**Kick-off: plug-in surge protector for solar strings**

Installers of rooftop solar plants lose inverters to lightning surges. They have asked us for a two-pole, plug-in surge protective device for the combiner box. It sits between the two string wires and earth and carries no load current. We plan 100,000 a year.

**Electrical.** String voltage is 600 V DC. Surge ratings are the usual steps, 20 kA nominal and 40 kA maximum (8/20 µs), to IEC 61643-31. Each pole must stay within 3.5 kV of earth. A worn-out protector must take itself off the string before it overheats, and show this without any power supply. It must not do so merely because the air in the box reaches 70 °C.

**Fitting.** It clips on a 35 x 7.5 mm hat rail (IEC 60715) and takes two 18 mm modules. The cover's window is 46 mm high. Wiring ducts leave 100 mm of height, and the door leaves 70 mm in front of the rail's face. Both string wires come from above and the earth wire from below. Wires are 4 to 25 mm² rigid, tightened to 3.5 Nm. Ports are IP20, and plastics near live metal are self-extinguishing (V-0). Expect condensation.

**Service.** With the string isolated, an electrician swaps the spent part by hand, without tools or loosened wires, at a pull of 15 to 50 N. One spare fits either pole and can't go in upside down.

**Cost and making.** Factory cost should stay under 9 euros complete. We are moulders and stampers of electrical fittings. Assembly is by hand at benches, and the tool room can keep up only one set of tools for the replaceable part.

---

### What the surge, the worn part and the electrician ask

Three loads size this device. A 40 kA surge brings about 20,000 A²s, for which every metal section must be large enough. A worn protector leaks current and heats slowly, and must then break 600 V DC, which has no current zero to put an arc out. The electrician brings 3.5 Nm at each terminal and up to 50 N on the replaceable part.

A spark gap can pass the surge, but on a DC string it may keep conducting afterwards. A zinc oxide varistor blocks again by itself. I put one between each pole and earth. A third one between the poles would need a third module, and we have two.

### Enough ceramic in an 18 mm module

A disc facing forward has only 15.4 x 40 mm between the cartridge's walls, or 616 mm². Standing on edge, in the plane of the module, a 34 mm square disc gives about 1,150 mm². At 40 kA that is 35 A/mm² instead of 65. A round disc of the same width would give 908 mm². The square one wins. I buy it 4.5 mm thick, rated 670 V DC and 40 kA.

The disc is soldered between two 0.5 mm copper electrodes and potted in epoxy, which keeps condensation off its rim. The resin ends 0.7 mm above the front electrode, so only the raised contacts stand clear.

### Taking a worn disc off a DC string

A tab lanced from the front electrode rises out of the resin as a solder land. A copper strip is soldered to it over 3.5 x 7 mm with bismuth-tin, which melts at 138 °C. That is 68 K above the hottest air. The other solder joints melt at 217 °C, so this one lets go first.

A stretched spring pulls on a lever that carries the strip. Its rate is 73,000 x 0.5⁴ / (8 x 4.5³ x 20) = 0.31 N/mm, which gives about 6 N when set and 1.4 N when tripped. The spring acts 32.4 mm from the pivot and the joint 26.9 mm, so the solder carries about 7 N, or 0.3 MPa.

The lever swings 25° and leaves 6.9 mm between strip and land. A bare gap would rely on that length alone. So the lever's plate glides over a partition behind the strip and covers the land. The arc is left with a slit of at most 0.2 mm, about 6 mm long. A vent in the cartridge's back lets the gas out.

The same lever carries a green flag 41 mm from the pivot, 1.5 times as far out as the joint. When tripped it has left the window, and the red wall behind shows. This needs no power.

### A surge path without a thin place

The smallest section is the 2.5 mm² copper braid between strip and lower blade. It warms by 20,000 x 1.75e-8 / ((2.5e-6)² x 3.45e6) = 16 K. The strip's foot has 2.8 mm², the electrode tabs 3.5 mm², and the pole conductors 11 mm². The clips are phosphor bronze, a poorer conductor, so their four fingers share 6.2 mm².

### A plug that goes in one way

Each cartridge has two flat blades, 1 mm thick, at its back. They stand 1 mm beside the module's middle, and the slots in the base lie on that side only. Upside down, the blades meet the floor.

Each blade spreads two clip leaves by 0.26 mm. I estimate 22 N a leaf, so four leaves at a friction of 0.3 hold with 26 N.

The base has guide ribs only at its outer sides, while the cartridge has grooves on both sides. One cartridge thus serves either pole, with one set of moulds. This is the main choice made for the cost aim.

### Clamping 25 mm² behind a 7 mm hole

A screw pressing straight on the wire would cut and spread its strands. Instead the M5 screw stands on the fixed conductor and draws a steel cage forward, whose floor presses the wire against two ridges. The clamping force closes through metal, and the plastic takes only the torque. The cage opens 7.9 mm. A guard on it shuts the throat behind the rising floor, so a wire can't slip in under it.

### A base in three shells

A base split front from back would need slides for three wire mouths. I part it in the middle of each module, giving a left, a middle and a right shell. Each port is then split into two halves, formed in the moulds' own draw, and the 13.7 mm wide cages go in from the side.

The seams run past live metal, so barriers on the middle shell lap them by 6 mm. A groove between the wire mouths is 2.8 mm deep but only 1.2 mm wide. Where condensation is expected (pollution degree 3), a groove under 1.5 mm adds no surface path, so it must be widened. Four brass tubular rivets close the stack.

At the rail, a fixed hook takes the upper lip and a sprung acetal latch the lower. The latch moves 2.7 mm, enough to clear the lip, against roughly 6 to 11 N. A small blank closes the unused fourth terminal position.

### Making it at 100,000 a year

- **Shells, cases, lids, partitions, blank:** injection moulded in glass-filled V-0 polyamide, with draft along the draw. Slides form the case's grips, grooves and window, the blank's neck and the groove between the wire mouths.
- **Lever, latch, lens:** moulded in V-0 PBT, acetal and polycarbonate.
- **Conductors, electrodes, strips, blades, clips:** stamped and tinned, each from one sheet thickness. The earth bar repeats the pole conductor's bends, with a longer foot.
- **Cages:** folded from 2 mm steel, tapped through two lapped ends, case-hardened and zinc plated.
- **Springs:** coiled from 0.5 mm stainless wire.
- **Bought:** varistors, screws, rivets, solder preforms, braid.

### Order of assembly

1. Solder the disc between its electrodes and add the upper blade.
2. Glue the lens in the case, lay in the disc, pour the resin, and lay the partition on its ribs.
3. Weld the braid to strip and lower blade before they meet plastic, then stake the strip on the lever.
4. Lay in the solder preform and lever, melt the solder, hook on the spring, and weld the lid ultrasonically.
5. Weld the clips to the conductors, then add cages and screws.
6. Load terminals, blank and latch into the middle shell, put on the outer shells, and rivet.
7. Plug in the cartridges.

### Check against the brief

- **600 V DC:** met by the disc, which is rated for 670 V; the creepage between the poles is to be worked out for condensation, then the insulation is to be tested.
- **20 and 40 kA:** the disc is rated for it and the braid warms by about 16 K; to be tested.
- **3.5 kV from pole to earth:** about 2.8 kV expected; to be tested. From pole to pole a surge crosses both discs, so the level there can be twice as high. This stays open: the buyer must say whether the inverters bear 5.6 kV there. If not, it takes a third disc and module.
- **Disconnection when worn:** to be tested. Breaking 600 V DC rests on the gap and slit alone, without an arc chute. This is the largest risk. If the arc holds, the cartridge needs a longer gap or a chute.
- **No trip at 70 °C:** 68 K of margin; creep of the solder at 0.3 MPa is to be tested.
- **Indication without power:** met; the flag clears the whole window by about 12 mm.
- **Size:** met, at 36 mm wide, 90 mm high and 60 mm in front of the rail's face.
- **Cover window:** met; the cartridges are 44.8 mm high.
- **Hat rail:** met by hook and latch, which reach to 16.2 and 15.4 mm from the rail's middle, behind lips that end at 17.5 mm.
- **Wires from above and below:** met.
- **4 to 25 mm² at 3.5 Nm:** the opening is met at 7.9 mm, as seven strands measure 6.4 mm. The screw pulls with roughly 3.5 / (0.2 x 0.005) = 3,500 N; the bending of the cage's floor is to be worked out, then the cage's strength is to be tested.
- **IP20:** the throats are 8 x 8.5 mm; to be tested with the jointed finger.
- **V-0 plastics near live metal:** met for shells, cases, lids, partitions and levers. The potting resin and the lens still need a named V-0 grade and are to be tested. The acetal latch is not V-0; it lies behind the base's wall, on the earth side.
- **Condensation:** the disc is potted, but the base has no seals; to be tested.
- **Pull of 15 to 50 N:** 26 N estimated; to be tested. The swap without tools or loosened wires is met, as the wires stay in the base.
- **One spare, one way up:** met.
- **9 euros:** not costed. The common cartridge, single-thickness stampings and plain rivets serve it.

design.py (build123d, millimetres) builds the pieces and their assembly, and ends with product, the parts list, where each made piece names the folder of its shop programs. Its other words: bodies: what moves as one, the first standing still; joins: how the copies of a body hold; joints: a tree, each at 0 in the pose drawn; holds_by: the pair that keeps a setting, or hand, or load; stops: copies that meet at the end of a range; couples: gears, screws, belts and cables; springs: their two ends; order: each copy with the way it comes from, and how far; show: about six seconds of the product at work; stands: false if it is held, hung or bolted down; mounted: what a wall, door or bench holds; set: formed after fitting; comes_out: pulls right out; bends: pressed aside as the other moves; yearly: how many are made in a year; spec: the ratings, loads, sizes and flows of such a product; tools: tool points with their payload; harnesses: wires and cables with their ends, holds and runs, cut to length.

FILE: design.py
"""Two-pole plug-in surge protector for solar strings, 600 V DC, 20/40 kA.

Pieces are drawn with X up from the rail's middle, Y forward from the back and Z across the poles.
"""
from math import cos, radians, sin, sqrt, tan

from build123d import *

HEIGHT, POLE, BASE_DEPTH, DEPTH = 90, 18, 49, 65
TOP, HALF = HEIGHT / 2, POLE / 2
WALL, RIB, DRAFT, PLAY = 1.4, 1.2, 0.5, 0.2

# Base
POCKET_X, POCKET_Y, BACK_CHAMFER, BACK_RELIEF, CORNER_R = 22.6, 18, 3, 2, 1
SCREW_X, ACCESS_D, ACCESS_CHAMFER, PANEL_W, PANEL_DEEP = 34.5, 7, 0.5, 13, 0.8
MOUTH_W, MOUTH_Y, APRON_Y, APRON_DEEP = 10.5, (14.5, 26), (12.5, 27), 0.5
MOAT_W, MOAT_END, MOAT_DEEP, NICK_X, NICK = 1.2, 34, 2.8, (30.5, 34), 1
RIVETS = [(20.8, 3.1), (26.3, 45.7), (-26.3, 45.7), (-24.6, 8.4)]
SINK_D, SINK_DEEP = 4.3, 3
RIVET_D, RIVET_WALL, RIVET_HEAD_D, RIVET_HEAD_H = 2, 0.3, 3.2, 0.4
BOSS_D, SPIGOT_D, SPIGOT_H, GUIDE_Y, LEAD_IN = 6.4, 4.1, 4.6, (20, 44), 4
FRONT_WALL, FUNNEL_X, THROAT_W, BARRIER_T, BARRIER_H = 2.6, 41.3, 8, 1.3, 6
STEM, INSIDE = FRONT_WALL - PANEL_DEEP + PLAY, TOP - WALL

# Foot for the IEC 60715 hat rail 35 x 7.5
RAIL_X, RAIL_Y, HOOK_X = 17.7, 5, 16.2
LIP_SLOT = 1.1, 1.5  # the hook's slot at its root and its mouth
SPINE_Y = RAIL_Y + RIB
LATCH_TIP, LATCH_STROKE, LATCH_BACK, CATCH_Y, WING_X, WING_W = -15.4, 2.7, 0.1, (3.7, 4.4), (-36, -21), 2.5
LUG_X, EYE_X, COIL_D, COIL_WIRE, COIL_LENGTH, COIL_FREE = (-34.5, -32.5), (-43.3, -39.5), 3.5, 0.5, 13, 16.5
COIL_Y = RAIL_Y - COIL_D / 2 - 0.1

# Terminals for 4 to 25 mm2 rigid or 16 mm2 flexible wire, M5 to IEC 60999
THREAD_D, THREAD_PITCH, SCREW_LENGTH, HEAD_D, HEAD_H, HEAD_ROOM = 5, 0.8, 14, 9.5, 3.7, 0.3
WIRE_Y, OPENING, CAGE_T, CAGE_R, CAGE_W, CAGE_L = 15.2, 7.9, 2, 1, 13.7, 9.5
BAR_T, BAR_R, BAR_W, BAR_TIP, BAR_KNEE, BAR_HEEL, BAR_TOE = 1.2, 1.5, 9.3, 40.8, 26.2, 18.6, 8
RIDGE_L, RIDGE_W, RIDGE_H, RIDGE_PITCH, PIP_D, PIP_H = 6.5, 1.2, 0.4, 6.4, 1.6, 0.45
JAW_Y, FOOT_Y = WIRE_Y + OPENING + RIDGE_H, SPINE_Y + BARRIER_T
HEAD_Y = JAW_Y + BAR_T + SCREW_LENGTH
BAR_PATH = [(x, y + BAR_T / 2) for x, y in [
    (BAR_TOE, FOOT_Y), (BAR_HEEL, FOOT_Y), (BAR_KNEE, FOOT_Y + BAR_KNEE - BAR_HEEL), (BAR_KNEE, JAW_Y), (BAR_TIP, JAW_Y)]]
CAGE_SIDE, CAGE_FLOOR, CAGE_ROOF = (CAGE_W - CAGE_T) / 2, WIRE_Y - CAGE_T / 2, JAW_Y + BAR_T + 3 * PLAY + CAGE_T / 2
CAGE_LAP, CAGE_END, GUARD_W, FLOOR_END, RELIEF_Y = CAGE_ROOF + CAGE_T + 0.04, 4, 7.4, 3.3, WIRE_Y + CAGE_R + 0.5
CAGE_PATH = [(CAGE_END, CAGE_ROOF), (-CAGE_SIDE, CAGE_ROOF), (-CAGE_SIDE, CAGE_FLOOR),
             (CAGE_SIDE, CAGE_FLOOR), (CAGE_SIDE, CAGE_LAP), (-CAGE_END, CAGE_LAP)]
GUARD = FLOOR_END + CAGE_R + CAGE_T / 2
GUARD_PATH = [(0, CAGE_FLOOR), (GUARD, CAGE_FLOOR), (GUARD, FOOT_Y + PLAY)]

# Plug: flat blades in spring clips; they lie beside the pole's middle, so a cartridge goes in one way up only
BLADE_X, BLADE_Z, BLADE_W, BLADE_T, BLADE_R, BLADE_Y, NECK_W, NECK_L = 13.5, 1, 7, 1, 0.8, (10.5, 24.5), 5, 1.35
CLIP_T, CLIP_R, CLIP_W, CLIP_H, WAIST, FLARE, FLARE_ANGLE, SLIT_W = 0.5, 1.5, 13.4, 5.5, -0.4, 2.5, 45, 0.8
CLIP_Y = FOOT_Y + BAR_T + CLIP_T / 2
LEAF = [(CLIP_W / 2, CLIP_Y), (WAIST, CLIP_Y + CLIP_H),
        (WAIST + FLARE * sin(radians(FLARE_ANGLE)), CLIP_Y + CLIP_H + FLARE * cos(radians(FLARE_ANGLE)))]
CLIP_PATH = [(-x, y) for x, y in reversed(LEAF)] + LEAF
POLE_PIPS, EARTH_PIPS, PIP_HOLE = [BLADE_Z], [-BLADE_Z, -BLADE_Z - POLE], PIP_D + 0.05
SLIT_PATH = [((CLIP_W / 2 + WAIST) / 2, CLIP_Y + CLIP_H / 2), *LEAF[1:]]

# Cartridge, its nose to DIN 43880
CASE_X, CASE_Z, BOW = POCKET_X - PLAY, HALF - 0.1, 2
GROOVE_Z, GROOVE_W, GROOVE_DEEP, GROOVE_END = 6.9, 1.5, 1.2, 59.5
FLUTES, FLUTE_PITCH, FLUTE_R, FLUTE_DEEP = 5, 2, 0.8, 0.6
WINDOW_X, WINDOW_W, WINDOW_H, WINDOW_TILT = 16.3, 12.6, 5.5, 7.5
LENS_T, LENS_PROUD, LENS_R, LEDGE = 1.1, 0.35, 0.2, 0.5
SKIN, END_WALL, NOSE_WALL, CASE_DRAFT, DAM_Y = 1.2, 2.4, 1.6, 0.8, (58, 58.8)
GROOVE_MOUTH, LID_SEAT, SHEAR, SHEAR_DEEP, GAS_VENT_X = 2.5, 0.4, 0.2, 0.7, (-6, -1)
ROOM_X, ROOM_Z = CASE_X - END_WALL, CASE_Z - SKIN
WINDOW = Plane((WINDOW_X, DEPTH - BOW * (WINDOW_X / CASE_X) ** 2 - 0.1, 0), (0, 0, 1),
               (sin(radians(WINDOW_TILT)), cos(radians(WINDOW_TILT)), 0)).offset(LENS_PROUD - LENS_T)

# Varistor between its electrodes, potted under a partition
DISC, DISC_T, DISC_X, DISC_Y, PLATE, PLATE_T, PLATE_R = 34, 4.5, 1, 40.1, 30, 0.5, 0.6
PLATE_CORNER, VENT_D, VENT_PITCH, TAB_W, RESIN_Z, DECK_T = 2, 4, 19, 7, -1.5, 1
BACK_RISER, BACK_LAND, LAND_X, LAND_Y, STAYS = 20.3, 23.3, (0, 3.8), 48.5, [(18.5, 34), (-18.5, 49.5)]
DISC_Z, DECK_Z = -ROOM_Z + PLATE_T, BLADE_Z - BLADE_T / 2
FRONT_Z, LAND_Z = DISC_Z + DISC_T, DECK_Z - PLAY
LANCE_H = LAND_Z - PLATE_T - FRONT_Z
LANCE_ROOT, LANCE_L = LAND_X[1] + LANCE_H, LAND_X[1] - LAND_X[0] + LANCE_H * sqrt(2)
BACK_TAB_X = DISC_X + (PLATE - TAB_W) / 2
BACK_PATH = [(y, z - PLATE_T / 2) for y, z in [
    (DISC_Y - PLATE / 2 + PLATE_CORNER, DISC_Z), (BACK_RISER, DISC_Z), (BACK_RISER, DECK_Z), (BACK_LAND, DECK_Z)]]
LANCE_PATH = [(x, FRONT_Z + PLATE_T / 2 + z) for x, z in [(LANCE_ROOT + 1, 0), (LANCE_ROOT, 0), (LAND_X[1], LANCE_H), (LAND_X[0], LANCE_H)]]

# Thermal disconnector
PIVOT, POST_D, HUB_D, HUB_TOP, LEVER_Z, SWING = (6, 21.6), 2.4, 4.3, 5, (DECK_Z, DECK_Z + 1.3), 25
FLAG_R, FLAG_T, FLAG_Z, ARM_ANGLES, FLAG_END, SHUTTER_X = 41, 1, 7.3, (5, 12), 19.2, (-4.5, 19.5)
ARM_ROOT, ARM_FILLET = 36.5, 3
STRIP_X, STRIP_Y, STRIP_W, STRIP_T, STRIP_R, LAP, SOLDER_T, JOGGLE = 1.75, 30.5, 6, 0.8, 0.8, 3.5, 0.25, 30
KEY_Y, KEY_L, KEY_W, STAKE_RIM, STAKE_H = 37.5, 4.5, 2, 0.5, 0.6
LAP_Y, LAP_Z = (LAND_Y - TAB_W / 2, LAND_Y + TAB_W / 2), LAND_Z + SOLDER_T
JOGGLE_Y = LAP_Y[0] - 0.4 - (LEVER_Z[1] - LAP_Z) / tan(radians(JOGGLE)), LAP_Y[0] - 0.4
STRIP_PATH = [(y, z + STRIP_T / 2) for y, z in [(STRIP_Y, LEVER_Z[1]), (JOGGLE_Y[0], LEVER_Z[1]), (JOGGLE_Y[1], LAP_Z), (LAP_Y[1], LAP_Z)]]
STRIP_SIDE = [(STRIP_W / 2, STRIP_Y), (STRIP_W / 2, JOGGLE_Y[0] - 1.8), (LAP / 2, JOGGLE_Y[0] - 0.6)]
HOOKS_X, SPRING_Y, SPRING_Z, SPRING_D, SPRING_WIRE = (-17.4, 17.5), 54, 4.6, 5, 0.5
SPRING_X = HOOKS_X[0] - (POST_D + SPRING_WIRE) / 2, HOOKS_X[1] + (POST_D + SPRING_WIRE) / 2
SPRING_LENGTH, LOOP_Z, ANCHOR = SPRING_X[1] - SPRING_X[0], SPRING_Z - SPRING_WIRE / 2, (HOOKS_X[0], SPRING_Y)

CUT = Mode.SUBTRACT


def level(z):
    return Plane.XY.offset(z)


def patch(x0, x1, y0, y1, mode=Mode.ADD):
    """A rectangle by its edges, in the open sketch."""
    with Locations(((x0 + x1) / 2, (y0 + y1) / 2)):
        Rectangle(abs(x1 - x0), abs(y1 - y0), mode=mode)


def symmetric(*side):
    """A polygon by its upper side, mirrored about the x axis of the open sketch."""
    Polygon(*[(x, -y) for x, y in side], *side[::-1], align=None)


def from_pivot(radius, angle):
    return PIVOT[0] + radius * sin(radians(angle)), PIVOT[1] + radius * cos(radians(angle))


def bent(path, thickness, radius):
    """The section of a strip that is bent along its middle line."""
    with BuildLine() as middle:
        FilletPolyline(path, radius=radius + thickness / 2)
    with BuildSketch() as section:
        for edge in middle.edges():
            trace(edge, thickness)
    return section.sketch


def base_outline(outer):
    """The U of the base, its back relieved to tilt onto the rail; the middle shell leaves the lower foot to the latch."""
    floor = POCKET_Y - PLAY / 2
    hook = [(RAIL_X, RAIL_Y), (RAIL_X, RAIL_Y - LIP_SLOT[0]), (HOOK_X, RAIL_Y - LIP_SLOT[1]), (HOOK_X, 0)]
    foot = [(-TOP, RAIL_Y), (BACK_CHAMFER - TOP, 0), (-RAIL_X - 1.5, 0), (-RAIL_X, 1.5), (-RAIL_X, RAIL_Y)]
    tool_relief = [(-TOP, RAIL_Y + 4), (4 - TOP, RAIL_Y)]
    with BuildSketch() as outline:
        Polygon(*hook, (RIVETS[0][0] + BOSS_D / 2, 0), (TOP - BACK_CHAMFER, BACK_RELIEF), (TOP, RAIL_Y),
                (TOP, BASE_DEPTH), (POCKET_X, BASE_DEPTH), (POCKET_X, floor), (-POCKET_X, floor),
                (-POCKET_X, BASE_DEPTH), (-TOP, BASE_DEPTH), *(foot if outer else tool_relief), align=None)
        fillet([v for v in outline.vertices().group_by(Axis.Y)[-1] if abs(v.X) > SCREW_X], CORNER_R)
        fillet(outline.vertices().sort_by_distance((HOOK_X, 0, 0))[0], 3)
    return outline.sketch


def barriers():
    """Walls of the middle shell that lap the seam between live metal and the rail, the top and the pocket"""
    wall, floor = POCKET_X + WALL, POCKET_Y - WALL
    with BuildSketch() as walls:
        patch(-BLADE_X - BLADE_W / 2, INSIDE, SPINE_Y, SPINE_Y + BARRIER_T)
        patch(INSIDE - BARRIER_T, INSIDE, SPINE_Y, MOUTH_Y[0] - 1)
        patch(INSIDE - BARRIER_T, INSIDE, APRON_Y[1], BASE_DEPTH - FRONT_WALL)
        patch(wall, wall + BARRIER_T, floor, RIVETS[1][1] - BOSS_D / 2)
        patch(BLADE_X + BLADE_W / 2 + 0.5, wall + BARRIER_T, floor - BARRIER_T, floor)
        chamfer(walls.vertices().sort_by_distance((wall + BARRIER_T, floor - BARRIER_T, 0))[0], 1)
    return walls.sketch


def base_rooms(outer, ends):
    """What is cored out of half a pole: all but walls, ribs and bosses"""
    front, guide, boss = BASE_DEPTH - FRONT_WALL, CAGE_L / 2 + PLAY, RIVETS[0][0] + BOSS_D / 2
    cage_back, shoulder = WIRE_Y - CAGE_T, HEAD_Y + HEAD_H + HEAD_ROOM
    with BuildSketch() as rooms:
        patch(-INSIDE, INSIDE, SPINE_Y, front)
        chamfer(rooms.vertices().sort_by_distance((-TOP, 0, 0))[0], 3.4)
        patch(-POCKET_X - WALL, POCKET_X + WALL, POCKET_Y - WALL, front, CUT)
        Polygon((boss, WALL), (FUNNEL_X, WALL + BACK_RELIEF), (FUNNEL_X, RAIL_Y), (boss, RAIL_Y), align=None)
        if outer:
            patch(WING_X[0] - LATCH_STROKE, WING_X[1], WALL, RAIL_Y)  # the latch's track
            patch(WING_X[0] - LATCH_STROKE - RIB, BACK_CHAMFER + 0.5 - TOP, WALL, RAIL_Y)
        else:
            add(barriers(), mode=CUT)
        for s in (1, -1):
            patch(s * POCKET_X, s * (SCREW_X - guide), RIVETS[1][1] - BOSS_D / 2, front, CUT)  # front rivet's boss
            patch(s * (BAR_TOE + PLAY), s * (BAR_TOE + PLAY + RIB), SPINE_Y, POCKET_Y, CUT)  # holds the conductor's toe
        for s in ends:
            low, high = s * (SCREW_X - guide), s * (SCREW_X + guide)
            patch(low - s * RIB, low, cage_back - RIB, front, CUT)  # cage guides
            patch(high, high + s * RIB, JAW_Y + BAR_T + PLAY, front, CUT)
            patch(high, s * TOP, JAW_Y - WALL, JAW_Y + BAR_T + 1.1, CUT)  # holds the conductor's tip by its edges, beside the throat
            patch(s * FUNNEL_X, s * TOP, MOUTH_Y[0] - 1, APRON_Y[1], CUT)  # funnel
            patch(low, s * (SCREW_X + FLOOR_END), cage_back - RIB, cage_back, CUT)  # the open cage's stop
            patch(low, high, shoulder, shoulder + RIB, CUT)  # keeps the screw in
            patch(s * (BAR_KNEE + BAR_T / 2), low, POCKET_Y + 1, POCKET_Y + 1 + RIB, CUT)  # backs the conductor's leg
        x, y = RIVETS[3]
        patch(x - BOSS_D / 2, x + BOSS_D / 2, RAIL_Y, y, CUT)  # rear rivet's boss
        with Locations((x, y)):
            Circle(BOSS_D / 2, mode=CUT)
    return rooms.sketch


def half_pole(outer, ends, side):
    """Half a pole on one side of its seam at Z = 0, with a terminal at the ends named: 1 top, -1 bottom."""
    with BuildPart() as half:
        with BuildSketch(level(HALF)):
            add(base_outline(outer))
        extrude(amount=-HALF, taper=DRAFT)
        with BuildSketch():
            add(base_rooms(outer, ends))
        extrude(amount=HALF - WALL, taper=DRAFT, mode=CUT)
        # U-shaped panels with the screwdriver holes
        with BuildSketch(Plane.XZ.offset(-BASE_DEPTH)):
            with GridLocations(HEIGHT, 0, 2, 1):
                SlotCenterToCenter(2 * (TOP - SCREW_X), PANEL_W)
        extrude(amount=PANEL_DEEP, mode=CUT)
        floors = half.faces().filter_by(Axis.Y).filter_by_position(Axis.Y, BASE_DEPTH - 1, BASE_DEPTH - PANEL_DEEP / 2)
        draft(floors, level(PANEL_W / 2), -DRAFT)
        with Locations(Plane.XZ.offset(PANEL_DEEP - BASE_DEPTH)), GridLocations(2 * SCREW_X, 0, 2, 1):
            on_face = (Align.CENTER, Align.CENTER, Align.MIN)
            Cylinder(ACCESS_D / 2, BASE_DEPTH - HEAD_Y, align=on_face, mode=CUT)
            Cone(ACCESS_D / 2 + ACCESS_CHAMFER, ACCESS_D / 2, ACCESS_CHAMFER, align=on_face, mode=CUT)
        if side > 0:  # blade slots
            with Locations((BLADE_X, POCKET_Y), (-BLADE_X, POCKET_Y)):
                Box(BLADE_W + 3 * PLAY, 3 * WALL, 4 * BLADE_Z, mode=CUT)
        for s in ends:
            # wire funnel in a shallow apron
            with BuildSketch(level(0)):
                patch(s * (TOP - APRON_DEEP), s * (TOP + 1), *APRON_Y)
            extrude(amount=PANEL_W / 2, taper=DRAFT, mode=CUT)
            with BuildSketch(Plane.YZ.offset(s * TOP)):
                patch(*MOUTH_Y, -MOUTH_W / 2, MOUTH_W / 2)
            with BuildSketch(Plane.YZ.offset(s * (FUNNEL_X - 0.1))):
                patch(WIRE_Y - 0.1, JAW_Y + 0.1, -THROAT_W / 2, THROAT_W / 2)
            loft(mode=CUT)
            # the throat stays behind the jaw's face, so the wire is clamped between metal only
            with BuildSketch():
                patch(s * SCREW_X, s * FUNNEL_X, WIRE_Y, JAW_Y + 0.1)
            extrude(amount=THROAT_W / 2, taper=DRAFT, mode=CUT)
        for s in (1, -1):
            # seat of the conductor
            with BuildSketch():
                add(bent([(s * x, y) for x, y in [*BAR_PATH[:-1], (BAR_TIP + PLAY, BAR_PATH[-1][1])]], BAR_T + PLAY, BAR_R - PLAY / 2))
            extrude(amount=(BAR_W + PLAY) / 2, taper=DRAFT, mode=CUT)
    return half.part


def outer_shell(ends, side):
    with BuildPart() as shell:
        add(half_pole(True, ends, side))
        # pointed ribs that run in the cartridge's grooves
        (root, tip), flank = GUIDE_Y, GROOVE_W / 2 - PLAY
        for s in (1, -1):
            with BuildSketch(Plane.YZ.offset(s * (POCKET_X + PLAY))), Locations((0, GROOVE_Z)):
                symmetric((root, flank), (tip - LEAD_IN, flank), (tip, PLAY))
            extrude(amount=-s * (GROOVE_DEEP + 0.1))
        # room for the middle shell's barrier and spigots
        with BuildSketch():
            patch(-BLADE_X, BLADE_X, SPINE_Y, FOOT_Y)
        extrude(amount=HALF - WALL, taper=DRAFT, mode=CUT)
        with BuildSketch(), Locations(RIVETS):
            Circle((SPIGOT_D + PLAY) / 2)
        extrude(amount=SPIGOT_H + PLAY, taper=DRAFT, mode=CUT)
        with Locations(level(HALF)), Locations(RIVETS):
            CounterBoreHole((RIVET_D + PLAY) / 2, SINK_D / 2, SINK_DEEP)
    return shell.part


def make_left_shell():
    with BuildPart() as shell:
        add(outer_shell((1, -1), -1).mirror(Plane.XY))
        # wedge-shaped nick in the front edge
        with BuildSketch(Plane.XZ.offset(-BASE_DEPTH)):
            Polygon((NICK_X[0], -HALF), (NICK_X[1], -HALF), (NICK_X[1], NICK - HALF), align=None)
        extrude(amount=NICK / 2, mode=CUT)
    return shell.part


def make_right_shell():
    return outer_shell((1,), 1)


def make_middle_shell():
    with BuildPart() as shell:
        add(Pos(Z=-HALF) * half_pole(False, (1, -1), 1))
        add(Pos(Z=HALF) * half_pole(False, (1,), -1).mirror(Plane.XY))
        # barriers and spigots reach into the outer shells
        for s in (1, -1):
            with BuildSketch(level(s * HALF)):
                offset(barriers(), -PLAY / 2, kind=Kind.INTERSECTION)
            extrude(amount=s * BARRIER_H, taper=DRAFT)
            with BuildSketch(level(s * HALF)), Locations(RIVETS):
                Circle(SPIGOT_D / 2)
            extrude(amount=s * SPIGOT_H, taper=DRAFT)
        with BuildSketch(), Locations(RIVETS):
            Circle((RIVET_D + 0.1) / 2)
        extrude(amount=POLE, both=True, taper=-DRAFT, mode=CUT)
        # window for the earth bar with its clip
        with BuildSketch():
            patch(-BLADE_X - BLADE_W / 2 - PLAY, -BLADE_X + BLADE_W / 2 + PLAY, FOOT_Y, POCKET_Y - WALL - 0.1)
            patch(-BLADE_X, PLAY - BAR_TOE, FOOT_Y, FOOT_Y + BAR_T + 0.1)
        extrude(amount=HALF, both=True, taper=-DRAFT, mode=CUT)
        # seat of the latch spring
        with BuildSketch():
            patch(*LUG_X, COIL_Y - COIL_D / 2 + PLAY, RAIL_Y + PLAY)
        extrude(amount=COIL_D / 2 - PLAY, both=True)
        # creepage groove between the poles
        with BuildSketch(Plane.YZ.offset(TOP)):
            patch(0, MOAT_END, -MOAT_W / 2, MOAT_W / 2)
        extrude(amount=-MOAT_DEEP, taper=2, mode=CUT)
    return shell.part


def make_blank():
    """Fills the unused panel; the flange on its stem is shut in behind the front wall"""
    with BuildPart() as blank:
        with BuildSketch():
            Circle(PANEL_W / 2 - PLAY)
            patch(SCREW_X - TOP + PLAY, 0, PLAY - PANEL_W / 2, PANEL_W / 2 - PLAY)
        extrude(amount=PANEL_DEEP)
        with BuildSketch():
            Circle((ACCESS_D - PLAY) / 2)
        extrude(amount=-STEM)
        with BuildSketch(level(-STEM)):
            Circle(ACCESS_D / 2 + 0.8)
        extrude(amount=-1)
        with BuildSketch(level(-STEM - 1)):
            Circle(ACCESS_D / 2 - 1)
        extrude(amount=STEM + 0.8, taper=DRAFT, mode=CUT)
    return blank.part


def make_latch():
    """Rail latch with a ramp, two wings and a screwdriver eye."""
    face, side = RAIL_Y - PLAY, HALF - PLAY
    with BuildPart() as latch:
        with BuildSketch(Plane.XZ.offset(-face)):
            patch(-TOP, LATCH_TIP, -side, side)
        extrude(amount=face - LATCH_BACK, taper=DRAFT)
        with BuildSketch(Plane.XZ.offset(-face)):
            patch(*WING_X, -side - WING_W, side + WING_W)
        extrude(amount=face - WALL - PLAY / 2, taper=DRAFT)
        with BuildSketch():
            Polygon((-RAIL_X, face), (-RAIL_X, CATCH_Y[1]), (LATCH_TIP, CATCH_Y[0]), (0, face), align=None)
            Polygon((-RAIL_X - 0.5, 0), (0, 0), (LATCH_TIP, CATCH_Y[0] - 0.7), align=None)
        extrude(amount=HALF, both=True, mode=CUT)
        # the pocket takes lug and free spring; a pin in the eye then draws the latch back while the outer shells go on
        with BuildSketch(Plane.XZ.offset(-face)):
            ends = LUG_X[0] + COIL_LENGTH - COIL_FREE - PLAY, LUG_X[1] + COIL_LENGTH
            patch(*ends, -COIL_D / 2 - PLAY, COIL_D / 2 + PLAY)
            for s in (1, -1):
                patch(*ends, s * (COIL_D / 2 + PLAY + WALL), s * (side - RIB))
        extrude(amount=COIL_D, taper=DRAFT, mode=CUT)
        with BuildSketch(Plane.XZ.offset(-face)):
            patch(*EYE_X, 2 - side, side - 2)
        extrude(amount=face, taper=DRAFT, mode=CUT)
    return latch.part


def conductor(pips, reach=0):
    """Two ridges embossed in the jaw bite the wire; a half-sheared pip centres each clip for its weld"""
    with BuildPart() as bar:
        extrude(bent(BAR_PATH, BAR_T, BAR_R), BAR_W / 2, both=True)
        with BuildSketch():
            patch(BAR_TOE, BLADE_X + BLADE_W / 2, FOOT_Y, FOOT_Y + BAR_T)
        extrude(amount=-reach - BAR_W / 2)
        for y, mode in ((JAW_Y, Mode.ADD), (JAW_Y + BAR_T, CUT)):
            with BuildSketch(Plane.XZ.offset(-y)), Locations((SCREW_X, 0)), GridLocations(RIDGE_PITCH, 0, 2, 1):
                Rectangle(RIDGE_W + 2 * RIDGE_H, RIDGE_L + 2 * RIDGE_H)
            extrude(amount=RIDGE_H, taper=45, mode=mode)
        for y, mode in ((FOOT_Y + BAR_T, Mode.ADD), (FOOT_Y, CUT)):
            with BuildSketch(Plane.XZ.offset(-y)), Locations([(BLADE_X, z) for z in pips]):
                Circle(PIP_D / 2)
            extrude(amount=-PIP_H, mode=mode)
    return bar.part


def make_pole_conductor():
    return conductor(POLE_PIPS)


def make_earth_bar():
    """A pole conductor whose foot runs on under the second cartridge."""
    return conductor(EARTH_PIPS, reach=POLE)


def make_clip():
    """Drawn at rest: the blade spreads each leaf by 0.25. Both leaves are slit, so four fingers share the surge"""
    with BuildPart() as clip:
        extrude(bent(CLIP_PATH, CLIP_T, CLIP_R), BLADE_W / 2, both=True)
        for s in (1, -1):
            extrude(bent([(s * x, y) for x, y in SLIT_PATH], CLIP_T + PLAY, CLIP_R - PLAY / 2), SLIT_W / 2, both=True, mode=CUT)
        with Locations(Plane.XZ.offset(-CLIP_Y)):
            Cylinder(PIP_HOLE / 2, 2 * CLIP_T, mode=CUT)
    return clip.part


def make_cage():
    """A folded, case-hardened loop, tapped through both lapped ends. Its guard shuts the throat behind the rising floor"""
    with BuildPart() as cage:
        extrude(bent(CAGE_PATH, CAGE_T, CAGE_R), CAGE_L / 2, both=True)
        with BuildSketch(Plane.ZY):  # sets the guard back, out of a finger's reach
            patch(FLOOR_END, CAGE_L, 0, RELIEF_Y)
        extrude(amount=CAGE_W, both=True, mode=CUT)
        with BuildSketch(Plane.ZY):
            add(bent(GUARD_PATH, CAGE_T, CAGE_R))
        extrude(amount=GUARD_W / 2, both=True)
        with BuildSketch(Plane.XZ.offset(-JAW_Y)):
            Circle(THREAD_D / 2)
        extrude(amount=-SCREW_LENGTH, mode=CUT)
    return cage.part


def case_outline(rear=0, end=0, nose=0):
    """The cartridge's side with its bowed front, set in by so much at each edge."""
    with BuildSketch() as outline:
        with BuildLine():
            corner = DEPTH - BOW - nose
            Polyline((-CASE_X, corner), (-CASE_X, 0), (CASE_X, 0), (CASE_X, corner))
            ThreePointArc((CASE_X, corner), (0, DEPTH - nose), (-CASE_X, corner))
        make_face()
        patch(end - CASE_X, CASE_X - end, POCKET_Y + rear, DEPTH + 1, Mode.INTERSECT)
        fillet(outline.vertices(), CORNER_R)
    return outline.sketch


def lid_outline(over=0):
    seat = LID_SEAT + over
    return case_outline(SKIN - seat, END_WALL - seat, NOSE_WALL - seat)


def case_block():
    with BuildPart() as block:
        with BuildSketch(level(CASE_Z)):
            add(case_outline())
        extrude(amount=-2 * CASE_Z, taper=CASE_DRAFT)
        fillet(block.edges().group_by(Axis.Z)[0], 0.4)
    return block.part


def case_room():
    """The inside of the case: resin well and flag room, parted by a dam"""
    with BuildPart() as room:
        with BuildSketch(level(ROOM_Z)):
            add(case_outline(SKIN, END_WALL, NOSE_WALL))
        extrude(amount=-2 * ROOM_Z, taper=CASE_DRAFT)
        with BuildSketch(level(ROOM_Z)):
            patch(-CASE_X, CASE_X, *DAM_Y)
        extrude(amount=-2 * ROOM_Z, taper=-DRAFT, mode=CUT)
        with BuildSketch(level(-ROOM_Z)), Locations(PIVOT, ANCHOR):
            Circle(POST_D / 2 + 0.1)
        extrude(amount=2 * ROOM_Z - PLAY, taper=DRAFT, mode=CUT)
        with BuildSketch(level(-ROOM_Z)):  # ribs locate the disc and carry the partition
            for x in (PIVOT[0], -BLADE_X):
                patch(x - RIB / 2, x + RIB / 2, POCKET_Y, DAM_Y[1])
            for _, y in STAYS:
                patch(-CASE_X, CASE_X, y - RIB / 2, y + RIB / 2)
            with Locations((DISC_X, DISC_Y)):
                Rectangle(DISC + 3 * PLAY, DISC + 3 * PLAY, mode=CUT)
        extrude(amount=ROOM_Z + DECK_Z - DECK_T, taper=DRAFT, mode=CUT)
    return room.part


def make_case():
    with BuildPart() as case:
        add(case_block())
        add(case_room(), mode=CUT)
        # step for the lid, slots for the blades, and a gas vent to the rear
        with BuildSketch(level(CASE_Z)):
            add(lid_outline())
        extrude(amount=-SKIN, mode=CUT)
        with BuildSketch(level(CASE_Z)), Locations((BLADE_X, POCKET_Y), (-BLADE_X, POCKET_Y)):
            Rectangle(NECK_W + 2 * PLAY, 3 * SKIN)
        extrude(amount=DECK_Z - CASE_Z, taper=DRAFT, mode=CUT)
        with BuildSketch(level(CASE_Z)):
            patch(*GAS_VENT_X, POCKET_Y, POCKET_Y + 2 * SKIN)
        extrude(amount=-2 * SKIN, mode=CUT)
        # the lever swings in a notch of the dam, which is also the red signal face
        with BuildSketch(level(LEVER_Z[0] - PLAY)):
            Polygon(PIVOT, from_pivot(DEPTH, ARM_ANGLES[1] + 0.1), from_pivot(DEPTH, ARM_ANGLES[0] - SWING), align=None)
            patch(-CASE_X, CASE_X, DAM_Y[0] - 1, DAM_Y[1] + 1, Mode.INTERSECT)
        extrude(amount=CASE_Z, taper=-DRAFT, mode=CUT)
        # ribbed grips between two grooves, top and bottom
        for s in (1, -1):
            with BuildSketch(Plane.YZ.offset(s * CASE_X)), GridLocations(0, 2 * GROOVE_Z, 1, 2):
                symmetric((POCKET_Y, GROOVE_MOUTH / 2), (POCKET_Y + LEAD_IN, GROOVE_W / 2), (GROOVE_END, GROOVE_W / 2))
            extrude(amount=-s * GROOVE_DEEP, mode=CUT)
        with BuildSketch(), Locations((0, GROOVE_END - FLUTES * FLUTE_PITCH / 2)):
            with GridLocations(2 * (CASE_X + FLUTE_R - FLUTE_DEEP), FLUTE_PITCH, 2, FLUTES):
                Circle(FLUTE_R)
        extrude(amount=GROOVE_Z, both=True, mode=CUT)
        # window with a ledge for the lens
        with BuildSketch(WINDOW):
            SlotOverall(WINDOW_W, WINDOW_H)
        extrude(amount=NOSE_WALL, dir=(0, 1, 0), mode=CUT)
        with BuildSketch(WINDOW):
            SlotOverall(WINDOW_W - 2 * LEDGE, WINDOW_H - 2 * LEDGE)
        extrude(amount=LENS_T, dir=(0, -1, 0), mode=CUT)
    return case.part


def make_lid():
    """Steadies both posts and holds the blades down"""
    with BuildPart() as lid:
        # shear joint, drawn as moulded: a lead-in centres the lid, the bead melts into the case's rim, the seat stops it flush
        for over, deep in ((-PLAY / 2, SKIN), (SHEAR, SHEAR_DEEP)):
            with BuildSketch(level(CASE_Z)):
                add(lid_outline(over))
            extrude(amount=-deep)
        with BuildSketch(level(CASE_Z)), Locations((0, POCKET_Y + SKIN / 2)), GridLocations(2 * BLADE_X, 0, 2, 1):
            Rectangle(NECK_W + PLAY, SKIN)
            Rectangle(1, 1.5 * SKIN, align=(Align.CENTER, Align.MIN))
        extrude(amount=DECK_Z + BLADE_T + 0.05 - CASE_Z, taper=DRAFT)
        for post, low in ((PIVOT, HUB_TOP), (ANCHOR, LOOP_Z + SPRING_WIRE)):
            with BuildSketch(level(ROOM_Z)), Locations(post):
                Circle(HUB_D / 2)
                Circle(POST_D / 2 + 0.1, mode=CUT)
            extrude(amount=low + PLAY - ROOM_Z)
    return lid.part


def make_partition():
    """Parts the disconnector from the potted disc, and leaves only the solder land bare; the lid bears on its stays"""
    edge = ROOM_X - PLAY
    with BuildPart() as deck:
        with BuildSketch(level(DECK_Z)) as plate:
            patch(-edge, edge, POCKET_Y + SKIN + PLAY, DAM_Y[0] - PLAY)
            patch(BACK_TAB_X - TAB_W / 2 - 2 * PLAY, edge, POCKET_Y, BLADE_Y[1] + 2 * PLAY, CUT)  # clears the live blade
            fillet(plate.vertices(), CORNER_R)
            patch(LAND_X[0] - 2 * PLAY, LAND_X[1] + DECK_T + 2 * PLAY, LAP_Y[0] - 2 * PLAY, LAP_Y[1] + 2 * PLAY, CUT)
        extrude(amount=-DECK_T)
        chamfer(deck.edges().sort_by_distance((LAND_X[0], LAND_Y, DECK_Z))[0], 0.3)  # the strip's foot can't catch here
        for at, d, top in ((STAYS, 1.6, ROOM_Z), ([ANCHOR], HUB_D, LOOP_Z)):  # the sleeve seats the spring's loop
            with BuildSketch(level(DECK_Z)), Locations(at):
                Circle(d / 2)
            extrude(amount=top - DECK_Z, taper=DRAFT)
        with BuildSketch(level(LOOP_Z)), Locations(PIVOT, ANCHOR):
            Circle(POST_D / 2 + 0.1)
        extrude(amount=-ROOM_Z, taper=-DRAFT, mode=CUT)
    return deck.part


def make_lens():
    """Glued on the window's ledge"""
    with BuildPart() as lens:
        with BuildSketch(WINDOW):
            SlotOverall(WINDOW_W - PLAY, WINDOW_H - PLAY)
        extrude(amount=LENS_T, dir=(0, 1, 0))
        fillet(lens.faces().sort_by(Axis.Y)[-1].edges(), LENS_R)
    return lens.part


def make_varistor():
    with BuildPart() as disc:
        with BuildSketch(level(DISC_Z)), Locations((DISC_X, DISC_Y)):
            RectangleRounded(DISC, DISC, 3)
        extrude(amount=DISC_T)
    return disc.part


def electrode(z):
    """A plate with four holes that let the flux out."""
    with BuildPart() as plate:
        with BuildSketch(level(z)), Locations((DISC_X, DISC_Y)):
            RectangleRounded(PLATE, PLATE, PLATE_CORNER)
            with GridLocations(VENT_PITCH, VENT_PITCH, 2, 2):
                Circle(VENT_D / 2, mode=CUT)
        extrude(amount=PLATE_T)
    return plate.part


def make_back_electrode():
    """Its tab is folded up out of the resin, behind the disc."""
    with BuildPart() as plate:
        add(electrode(-ROOM_Z))
        with BuildSketch(Plane.YZ.offset(BACK_TAB_X)):
            add(bent(BACK_PATH, PLATE_T, PLATE_R))
        extrude(amount=TAB_W / 2, both=True)
    return plate.part


def make_front_electrode():
    """Its lanced tab is the solder land; a gauge presses the soft tab to its depth under the partition's face."""
    with BuildPart() as plate:
        add(electrode(FRONT_Z))
        with BuildSketch(level(FRONT_Z)):
            patch(LANCE_ROOT - LANCE_L, LANCE_ROOT, *LAP_Y)
        extrude(amount=PLATE_T, mode=CUT)
        with BuildSketch(Plane.XZ.offset(-LAND_Y)):
            add(bent(LANCE_PATH, PLATE_T, PLATE_R))
        extrude(amount=TAB_W / 2, both=True)
    return plate.part


def make_potting():
    with BuildPart() as resin:
        with BuildSketch(level(RESIN_Z)):
            patch(-CASE_X, CASE_X, POCKET_Y, DAM_Y[0])
        extrude(amount=-CASE_Z)
        add(case_room(), mode=Mode.INTERSECT)
        add([make_varistor(), make_back_electrode(), make_front_electrode()], mode=CUT)
    return resin.solids().sort_by(SortBy.VOLUME)[-1]


def make_contact_blade():
    """Two notches key it into the case's rear wall."""
    with BuildPart() as blade:
        with BuildSketch() as flat:
            patch(-BLADE_W / 2, BLADE_W / 2, *BLADE_Y)
            fillet(flat.vertices(), BLADE_R)
            for s in (1, -1):
                patch(s * NECK_W / 2, s * BLADE_W, POCKET_Y, POCKET_Y + NECK_L, CUT)
        extrude(amount=BLADE_T / 2, both=True)
    return blade.part


def make_release_strip():
    """Runs along the lever, so the braid's end moves little; its foot steps down through the lever onto the land."""
    with BuildPart() as strip:
        with BuildSketch(level(LEVER_Z[1])) as body:
            Polygon(STRIP_SIDE + [(-x, y) for x, y in reversed(STRIP_SIDE)], align=None)
            fillet(body.vertices().group_by(Axis.Y)[0], STRIP_R)
        extrude(amount=STRIP_T)
        with BuildSketch(Plane.YZ):
            add(bent(STRIP_PATH, STRIP_T, STRIP_R))
        extrude(amount=LAP / 2, both=True)
        with BuildSketch(level(LEVER_Z[1])), Locations((0, KEY_Y)):
            SlotOverall(KEY_L, KEY_W, 90)
        extrude(amount=STRIP_T, mode=CUT)
    return strip.part


def make_lever(staked=True):
    """Carries strip, spring and green flag. Its plate is the arc shutter: it glides on the partition and shuts the land in."""
    low, high = ARM_ANGLES
    seat = SHUTTER_X[1] - HOOKS_X[1]
    with BuildPart() as lever:
        with BuildSketch(level(LEVER_Z[0])) as plate:
            Polygon((PIVOT[0] - 2, PIVOT[1]), (PIVOT[0] + 2, PIVOT[1]), (PIVOT[0] + 3, STRIP_Y), (SHUTTER_X[1], LAP_Y[0]),
                    (SHUTTER_X[1], SPRING_Y + seat), from_pivot(ARM_ROOT, high), from_pivot(FLAG_R - FLAG_T / 2, high),
                    from_pivot(FLAG_R - FLAG_T / 2, low), from_pivot(ARM_ROOT, low), (SHUTTER_X[0], SPRING_Y),
                    (SHUTTER_X[0], JOGGLE_Y[0]), (STRIP_X - STRIP_W / 2, STRIP_Y), align=None)
            fillet(plate.vertices().group_by(Axis.X)[-1], seat)
            fillet(plate.vertices().sort_by_distance(from_pivot(ARM_ROOT, low))[0], ARM_FILLET)  # this flank of the arm strikes the stop
            patch(STRIP_X - (LAP + PLAY) / 2, STRIP_X + (LAP + PLAY) / 2, JOGGLE_Y[0] - 0.5, LAP_Y[1] + PLAY, CUT)
        extrude(amount=LEVER_Z[1] - LEVER_Z[0])
        with BuildSketch(level(LEVER_Z[0])) as flag:
            with Locations(PIVOT):
                Circle(FLAG_R)
                Circle(FLAG_R - FLAG_T, mode=CUT)
            Polygon(PIVOT, from_pivot(DEPTH, FLAG_END), from_pivot(DEPTH, low - 0.2), align=None, mode=Mode.INTERSECT)
        extrude(amount=FLAG_Z - LEVER_Z[0], taper=DRAFT)
        extrude(flag.sketch, -FLAG_Z - LEVER_Z[0], taper=DRAFT)
        # the spring's peg has a shoulder for the loop, and runs close under the lid to keep the shutter down
        hook = HOOKS_X[1], SPRING_Y
        for at, d, top in ((PIVOT, HUB_D, HUB_TOP), (hook, POST_D + 0.05, ROOM_Z - PLAY), (hook, POST_D + 2 * SPRING_WIRE, LOOP_Z)):
            with BuildSketch(level(LEVER_Z[0])), Locations(at):
                Circle(d / 2)
            extrude(amount=top - LEVER_Z[0], taper=DRAFT)
        with Locations(PIVOT):
            Cylinder(POST_D / 2 + 0.15, POLE, mode=CUT)
        with BuildSketch(level(LEVER_Z[1])) as peg, Locations((STRIP_X, KEY_Y)):
            SlotOverall(KEY_L - 0.1, KEY_W - 0.1, 90)
        extrude(amount=STRIP_T)
        with BuildSketch(level(LEVER_Z[1] + STRIP_T)) as head, Locations((STRIP_X, KEY_Y)):
            SlotOverall(KEY_L + 2 * STAKE_RIM, KEY_W + 2 * STAKE_RIM, 90)
        if staked:
            extrude(amount=STAKE_H)
        else:
            extrude(peg.sketch, STRIP_T + STAKE_H * head.sketch.area / peg.sketch.area)
    return lever.part


def make_fusible_solder():
    with BuildPart() as preform:
        Box(LAP, TAB_W, SOLDER_T, align=(Align.CENTER, Align.CENTER, Align.MIN))
    return preform.part


def coil(outer, wire, length):
    with BuildPart() as spring:
        with BuildSketch():
            Circle(outer / 2)
            Circle(outer / 2 - wire, mode=CUT)
        extrude(amount=length)
    return spring.part


def make_trip_spring():
    """Its loops go over the case's post and the lever's peg."""
    loop = SPRING_D - SPRING_WIRE
    with BuildPart() as spring:
        with BuildSketch(Plane.XZ), Locations((0, SPRING_LENGTH / 2)):
            SlotCenterToCenter(SPRING_LENGTH - loop, SPRING_D - 0.05, 90)
            SlotCenterToCenter(SPRING_LENGTH - loop, loop - SPRING_WIRE, 90, mode=CUT)
        extrude(amount=SPRING_WIRE / 2, both=True)
        add(Pos(Z=loop) * coil(SPRING_D, SPRING_WIRE + 0.05, SPRING_LENGTH - 2 * loop))
    return spring.part


def make_latch_spring():
    return coil(COIL_D, COIL_WIRE, COIL_LENGTH)


def make_rivet():
    grip = POLE - SINK_DEEP
    with BuildPart() as rivet:
        Cylinder(RIVET_D / 2, 2 * grip)
        with Locations((0, 0, grip + RIVET_HEAD_H / 2), (0, 0, -grip - RIVET_HEAD_H / 2)):
            Cylinder(RIVET_HEAD_D / 2, RIVET_HEAD_H)
        fillet(rivet.edges().group_by(SortBy.LENGTH)[-2], 0.15)
        Cylinder(RIVET_D / 2 - RIVET_WALL, 2 * POLE, mode=CUT)
    return rivet.part


def make_screw():
    with BuildPart() as screw:
        with BuildSketch():
            Circle(HEAD_D / 2)
        extrude(amount=HEAD_H)
        fillet(screw.edges().group_by(Axis.Z)[-1], 2)
        with BuildSketch():
            Circle(THREAD_D / 2)
        extrude(amount=-SCREW_LENGTH)
        chamfer(screw.edges().group_by(Axis.Z)[0], 0.6)
        with BuildSketch(Plane.XZ, Plane.YZ):
            Polygon((-0.8, 1), (0.8, 1), (2.5, HEAD_H), (-2.5, HEAD_H), align=None)
        extrude(amount=0.5, both=True, mode=CUT)
    return screw.part


def spot(x, y, z):
    """A point of the pieces' frame, as it stands in the product."""
    return [z, -y, TOP + x]


BASE = Plane(spot(0, 0, 0), x_dir=(0, 0, 1), z_dir=(1, 0, 0)).location
POLE_Z = {1: -HALF, 2: HALF}
TERMINAL_AT = {1: (1, -HALF), 2: (1, HALF), 3: (-1, -HALF)}  # DC+, DC-, earth

if __name__ == "__main__":
    poles = [BASE * Pos(Z=z) for z in POLE_Z.values()]
    terminals = [BASE * Pos(s * SCREW_X, 0, z) * Rot(Y=90 * s) for s, z in TERMINAL_AT.values()]
    contacts = [pole * Pos(s * BLADE_X, 0, BLADE_Z) for pole in poles for s in (1, -1)]

    def copies(piece, places, within=Location()):
        return [place * within * piece for place in places]

    assembly = Compound(children=[
        BASE * make_middle_shell(),  # Middle shell-1
        poles[0] * make_left_shell(),  # Left shell-1
        poles[1] * make_right_shell(),  # Right shell-1
        poles[1] * Pos(-SCREW_X, BASE_DEPTH - PANEL_DEEP) * Rot(X=-90) * make_blank(),  # Blank-1
        *copies(make_rivet(), [BASE * Pos(at) for at in RIVETS]),  # Rivet
        BASE * make_latch(),  # Latch-1
        BASE * Pos(LUG_X[1], COIL_Y) * Rot(Y=90) * make_latch_spring(),  # Latch spring-1
        *copies(make_pole_conductor(), poles),  # Pole conductor
        poles[0] * Rot(Y=180) * make_earth_bar(),  # Earth bar-1
        *copies(make_clip(), contacts, Rot(Y=90)),  # Clip
        *copies(make_cage(), terminals),  # Cage
        *copies(make_screw(), terminals, Pos(Y=HEAD_Y) * Rot(X=-90)),  # Screw
        *copies(make_case(), poles),  # Case
        *copies(make_lid(), poles),  # Lid
        *copies(make_lens(), poles),  # Lens
        *copies(make_varistor(), poles),  # Varistor
        *copies(make_back_electrode(), poles),  # Back electrode
        *copies(make_front_electrode(), poles),  # Front electrode
        *copies(make_potting(), poles),  # Potting
        *copies(make_partition(), poles),  # Partition
        *copies(make_contact_blade(), contacts),  # Contact blade
        *copies(make_fusible_solder(), poles, Pos(STRIP_X, LAND_Y, LAND_Z)),  # Fusible solder
        *copies(make_release_strip(), poles, Pos(X=STRIP_X)),  # Release strip
        *copies(make_lever(), poles),  # Lever
        *copies(make_trip_spring(), poles, Pos(SPRING_X[0], SPRING_Y, SPRING_Z) * Rot(0, 90, 90)),  # Trip spring
    ])

UP, DOWN, LEFT, RIGHT, FRONT, BACK = [0, 0, 1], [0, 0, -1], [-1, 0, 0], [1, 0, 0], [0, -1, 0], [0, 1, 0]
CONDUCTOR = {1: "Pole conductor-1", 2: "Pole conductor-2", 3: "Earth bar-1"}
CLIPS = {1: ["Clip-1"], 2: ["Clip-3"], 3: ["Clip-2", "Clip-4"]}
WHITE, RED = "#ebe6df plastic", "#dc3236 plastic"
HOUSING = "PA6-GF30 V0"


def made(folder, material, finish, **more):
    return {"folder": folder, "material": material, "finish": finish, **more}


def put(names, way, travel=40):
    return {"put": [names] if isinstance(names, str) else names, "from": way, "travel": travel}


def terminal_steps(k):
    return {"group": f"terminal {k}", "steps": [
        {"put": [CONDUCTOR[k]]}, put(CLIPS[k], FRONT), put(f"Cage-{k}", [0, 0, TERMINAL_AT[k][0]]), put(f"Screw-{k}", FRONT)]}


def cartridge_steps(k):
    return {"group": f"cartridge {k}", "steps": [
        {"group": f"disc {k}", "steps": [
            {"put": [f"Back electrode-{k}"]}, put(f"Varistor-{k}", FRONT), put(f"Front electrode-{k}", RIGHT),
            put(f"Contact blade-{2 * k - 1}", RIGHT)]},
        {"group": f"lever {k}", "steps": [
            {"put": [f"Release strip-{k}"]}, put(f"Contact blade-{2 * k}", RIGHT), put(f"Lever-{k}", LEFT)]},
        {"put": [f"Case-{k}"]}, put(f"Lens-{k}", FRONT), put(f"@disc {k}", RIGHT),
        {"put": [f"Potting-{k}"], "in_place": "poured"}, put(f"Partition-{k}", RIGHT),
        put(f"Fusible solder-{k}", RIGHT), put(f"@lever {k}", RIGHT),  # the solder is melted only once the strip lies on it
        put(f"Trip spring-{k}", RIGHT), put(f"Lid-{k}", RIGHT)]}


def braid(k, z):
    """Bare braid of 0.05 copper strands, welded to strip and blade in a jig before they meet any plastic."""
    return {"name": f"Braid {k}", "after": f"Contact blade-{2 * k}",
            "ends": {"strip": {"on": f"Release strip-{k}", "by": "weld", "at": spot(STRIP_X + 1, STRIP_Y + 1.5, z + 4.7), "out": [0.15, -1, -0.15]},
                     "blade": {"on": f"Contact blade-{2 * k}", "by": "weld", "at": spot(-BLADE_X, 22.5, z + 3.4), "out": [0.15, -1, -0.35]}},
            "runs": [["strip", 34, spot(-7, 39, z + 5), "blade"]],
            "wires": [["PE", "strip.1", "blade.1", "2.5 mm2 flex bare copper braid"]]}


product = {
    "name": "Two-pole DC surge protector",
    "yearly": 100000,
    "pieces": {
        "Middle shell": made("middle_shell", HOUSING, WHITE),
        "Left shell": made("left_shell", HOUSING, WHITE),
        "Right shell": made("right_shell", HOUSING, WHITE),
        "Blank": made("blank", HOUSING, WHITE),
        "Latch": made("latch", "acetal (POM)", WHITE),
        "Latch spring": made("latch_spring", "stainless spring steel 301", "stainless steel"),
        "Pole conductor": made("pole_conductor", "copper ETP", "tin"),
        "Earth bar": made("earth_bar", "copper ETP", "tin"),
        "Clip": made("clip", "phosphor bronze", "tin", flexible=True),
        "Cage": made("cage", "steel DC01", "zinc steel"),
        "Case": made("case", HOUSING, RED),
        "Lid": made("lid", HOUSING, RED),
        "Partition": made("partition", HOUSING, WHITE),
        "Lens": made("lens", "PC", "clear"),
        "Back electrode": made("back_electrode", "copper ETP", "tin"),
        "Front electrode": made("front_electrode", "copper ETP", "tin"),
        "Potting": made("potting", "cast epoxy", "#e8dfc8 plastic"),
        "Contact blade": made("contact_blade", "brass C260", "tin"),
        "Release strip": made("release_strip", "copper ETP", "tin"),
        "Lever": made("lever", "PBT-GF30 V0", "#3fa060 plastic", set=True),
        "Trip spring": made("trip_spring", "stainless spring steel 301", "stainless steel"),
        "Screw": {"bought": "ISO7045 M5x14"},  # hardened, class 10.9
        "Rivet": {"bought": "tubular rivet DIN 7340 A 2 x 0.3 x 32", "material": "brass C260", "finish": "brass", "set": True},
        "Varistor": {"bought": "varistor disc 34 x 34 x 4.5, silvered, 820 V at 1 mA, 670 V DC, 40 kA, 0.05 W",
                     "material": "ceramic ZnO varistor", "finish": "dark grey paint", "grams": 29},
        "Fusible solder": {"bought": "solder preform Bi58Sn42 7 x 3.5 x 0.25, melts at 138 C", "finish": "tin", "grams": 0.05},
    },
    "bodies": {
        "base": ["Middle shell-1"],
        "latch": ["Latch-1"],
        **{f"screw {k}": [f"Screw-{k}"] for k in TERMINAL_AT},
        **{f"cage {k}": [f"Cage-{k}"] for k in TERMINAL_AT},
        **{f"cartridge {k}": [f"{name}-{k}" for name in ("Case", "Lid", "Lens", "Varistor", "Back electrode", "Front electrode",
                                                         "Potting", "Partition", "Fusible solder", "Trip spring")]
           + [f"Contact blade-{2 * k - 1}", f"Contact blade-{2 * k}"] for k in POLE_Z},
        **{f"lever {k}": [f"Lever-{k}", f"Release strip-{k}"] for k in POLE_Z},
    },
    "joins": [
        *[[f"Rivet-{k + 1}", shell, "stake"] for k in range(len(RIVETS)) for shell in ("Left shell-1", "Right shell-1")],
        # resistance welds on both sides of the pip; the upper electrode reaches into the clip's loop from its open end
        *[[clip, CONDUCTOR[k], "weld"] for k in CLIPS for clip in CLIPS[k]],
        # all solder but the fusible one is tin-silver-copper, which melts at 217 C
        *[[f"Contact blade-{2 * k - 1}", f"Back electrode-{k}", "solder"] for k in POLE_Z],
        *[[f"{a}-{k}", f"{b}-{k}", how] for k in POLE_Z for a, b, how in [
            ("Back electrode", "Varistor", "solder"), ("Front electrode", "Varistor", "solder"),
            ("Fusible solder", "Front electrode", "solder"), ("Potting", "Case", "glue"), ("Potting", "Varistor", "glue"),
            ("Lens", "Case", "glue"), ("Lever", "Release strip", "stake"),
            ("Lid", "Case", "weld")]],
    ],
    "joints": [
        {"name": "latch", "type": "slide", "on": "base", "moves": "latch", "at": spot(LUG_X[1], COIL_Y, 0), "axis": DOWN,
         "range": [0, LATCH_STROKE]},
        *[{"name": f"screw {k}", "type": "hinge", "on": "base", "moves": f"screw {k}", "at": spot(s * SCREW_X, HEAD_Y, z),
           "axis": BACK, "range": [0, 360 * OPENING / THREAD_PITCH]} for k, (s, z) in TERMINAL_AT.items()],
        *[{"name": f"cage {k}", "type": "slide", "on": "base", "moves": f"cage {k}", "at": spot(s * SCREW_X, CAGE_ROOF, z),
           "axis": FRONT, "range": [0, OPENING]} for k, (s, z) in TERMINAL_AT.items()],
        # both clips of a pole hold its cartridge; holds_by names the upper one
        *[{"name": f"pull {k}", "type": "slide", "on": "base", "moves": f"cartridge {k}", "at": spot(0, POCKET_Y, z), "axis": FRONT,
           "range": [0, 42], "comes_out": True, "holds_by": [f"Clip-{2 * k - 1}", f"Contact blade-{2 * k - 1}"]}
          for k, z in POLE_Z.items()],
        *[{"name": f"trip {k}", "type": "hinge", "on": f"cartridge {k}", "moves": f"lever {k}", "at": spot(*PIVOT, z), "axis": RIGHT,
           "range": [0, SWING], "holds_by": [f"Fusible solder-{k}", f"Release strip-{k}"]} for k, z in POLE_Z.items()],
    ],
    "couples": [{"follows": f"cage {k}", "drive": f"screw {k}", "ratio": THREAD_PITCH / 360, "between": [f"Cage-{k}", f"Screw-{k}"]}
                for k in TERMINAL_AT],
    "stops": [
        *[{"joint": "latch", "at": at, "between": ["Latch-1", "Left shell-1"]} for at in (0, LATCH_STROKE)],
        *[{"joint": f"cage {k}", "at": 0, "between": [f"Cage-{k}", "Middle shell-1"]} for k in TERMINAL_AT],
        *[{"joint": f"cage {k}", "at": OPENING, "between": [f"Cage-{k}", CONDUCTOR[k]]} for k in TERMINAL_AT],
        *[{"joint": f"pull {k}", "at": 0, "between": [f"Case-{k}", "Middle shell-1"]} for k in POLE_Z],
        *[{"joint": f"trip {k}", "at": at, "between": [f"Lever-{k}", f"Case-{k}"]} for k in POLE_Z for at in (0, SWING)],
    ],
    "bends": [[f"Clip-{n}", f"Contact blade-{n}"] for n in (1, 2, 3, 4)],
    "springs": [
        {"copy": "Latch spring-1", "from": ["base", spot(LUG_X[1], COIL_Y, 0)], "to": ["latch", spot(LUG_X[1] + COIL_LENGTH, COIL_Y, 0)]},
        *[{"copy": f"Trip spring-{k}", "from": [f"cartridge {k}", spot(SPRING_X[0], SPRING_Y, z + SPRING_Z)],
           "to": [f"lever {k}", spot(SPRING_X[1], SPRING_Y, z + SPRING_Z)]} for k, z in POLE_Z.items()],
    ],
    "harnesses": [braid(k, z) for k, z in POLE_Z.items()],
    "order": [
        *map(cartridge_steps, POLE_Z), *map(terminal_steps, TERMINAL_AT),
        {"group": "rail latch", "steps": [{"put": ["Latch-1"]}, put("Latch spring-1", FRONT)]},
        {"put": ["Middle shell-1"]}, put("@terminal 3", LEFT), put("@terminal 1", LEFT), put("@terminal 2", RIGHT),
        put("Blank-1", RIGHT), put("@rail latch", BACK), put("Left shell-1", LEFT), put("Right shell-1", RIGHT),
        put([f"Rivet-{k + 1}" for k in range(len(RIVETS))], LEFT), *[put(f"@cartridge {k}", FRONT, 45) for k in POLE_Z],
    ],
    "show": [
        {"move": {"screw 1": 1800, "screw 2": 1800, "screw 3": 1800}, "seconds": 1.2},
        {"move": {"trip 1": SWING}, "seconds": 0.8},
        {"move": {"pull 1": 42}, "seconds": 1.5},
        {"move": {"trip 1": 0}, "seconds": 0.4},
        {"move": {"pull 1": 0}, "seconds": 1.5},
        {"move": {"latch": LATCH_STROKE}, "seconds": 0.4},
        {"move": {"latch": 0}, "seconds": 0.3},
    ],
    "stands": False,
    "mounted": ["Middle shell-1", "Left shell-1", "Right shell-1"],  # they hang on the rail by hook and latch
    "spec": {
        "size": [2 * POLE, DEPTH, HEIGHT], "grams": 240, "volts": 600, "hz": 0, "watts_lost": 0.1, "cooling": "AN", "ip": 20,
        # protection_kv holds for each cartridge, from its pole to earth
        "amps": 0, "ka": 40, "nominal_ka": 20, "protection_kv": 2.8, "bil_kv": 6,  # ka is the 8/20 us surge, no fault current
        "loads": [{"on": "Case-1", "newtons": 60, "way": BACK}, {"joint": "latch", "newtons": 30},
                  {"joint": "screw 1", "newton_metres": 3.5}],
        "mates": [["Middle shell-1", "DIN foot"]],
        "swap": {"pull": FRONT, "grip": "Case-1", "live": False, "tools": False},
    },
}
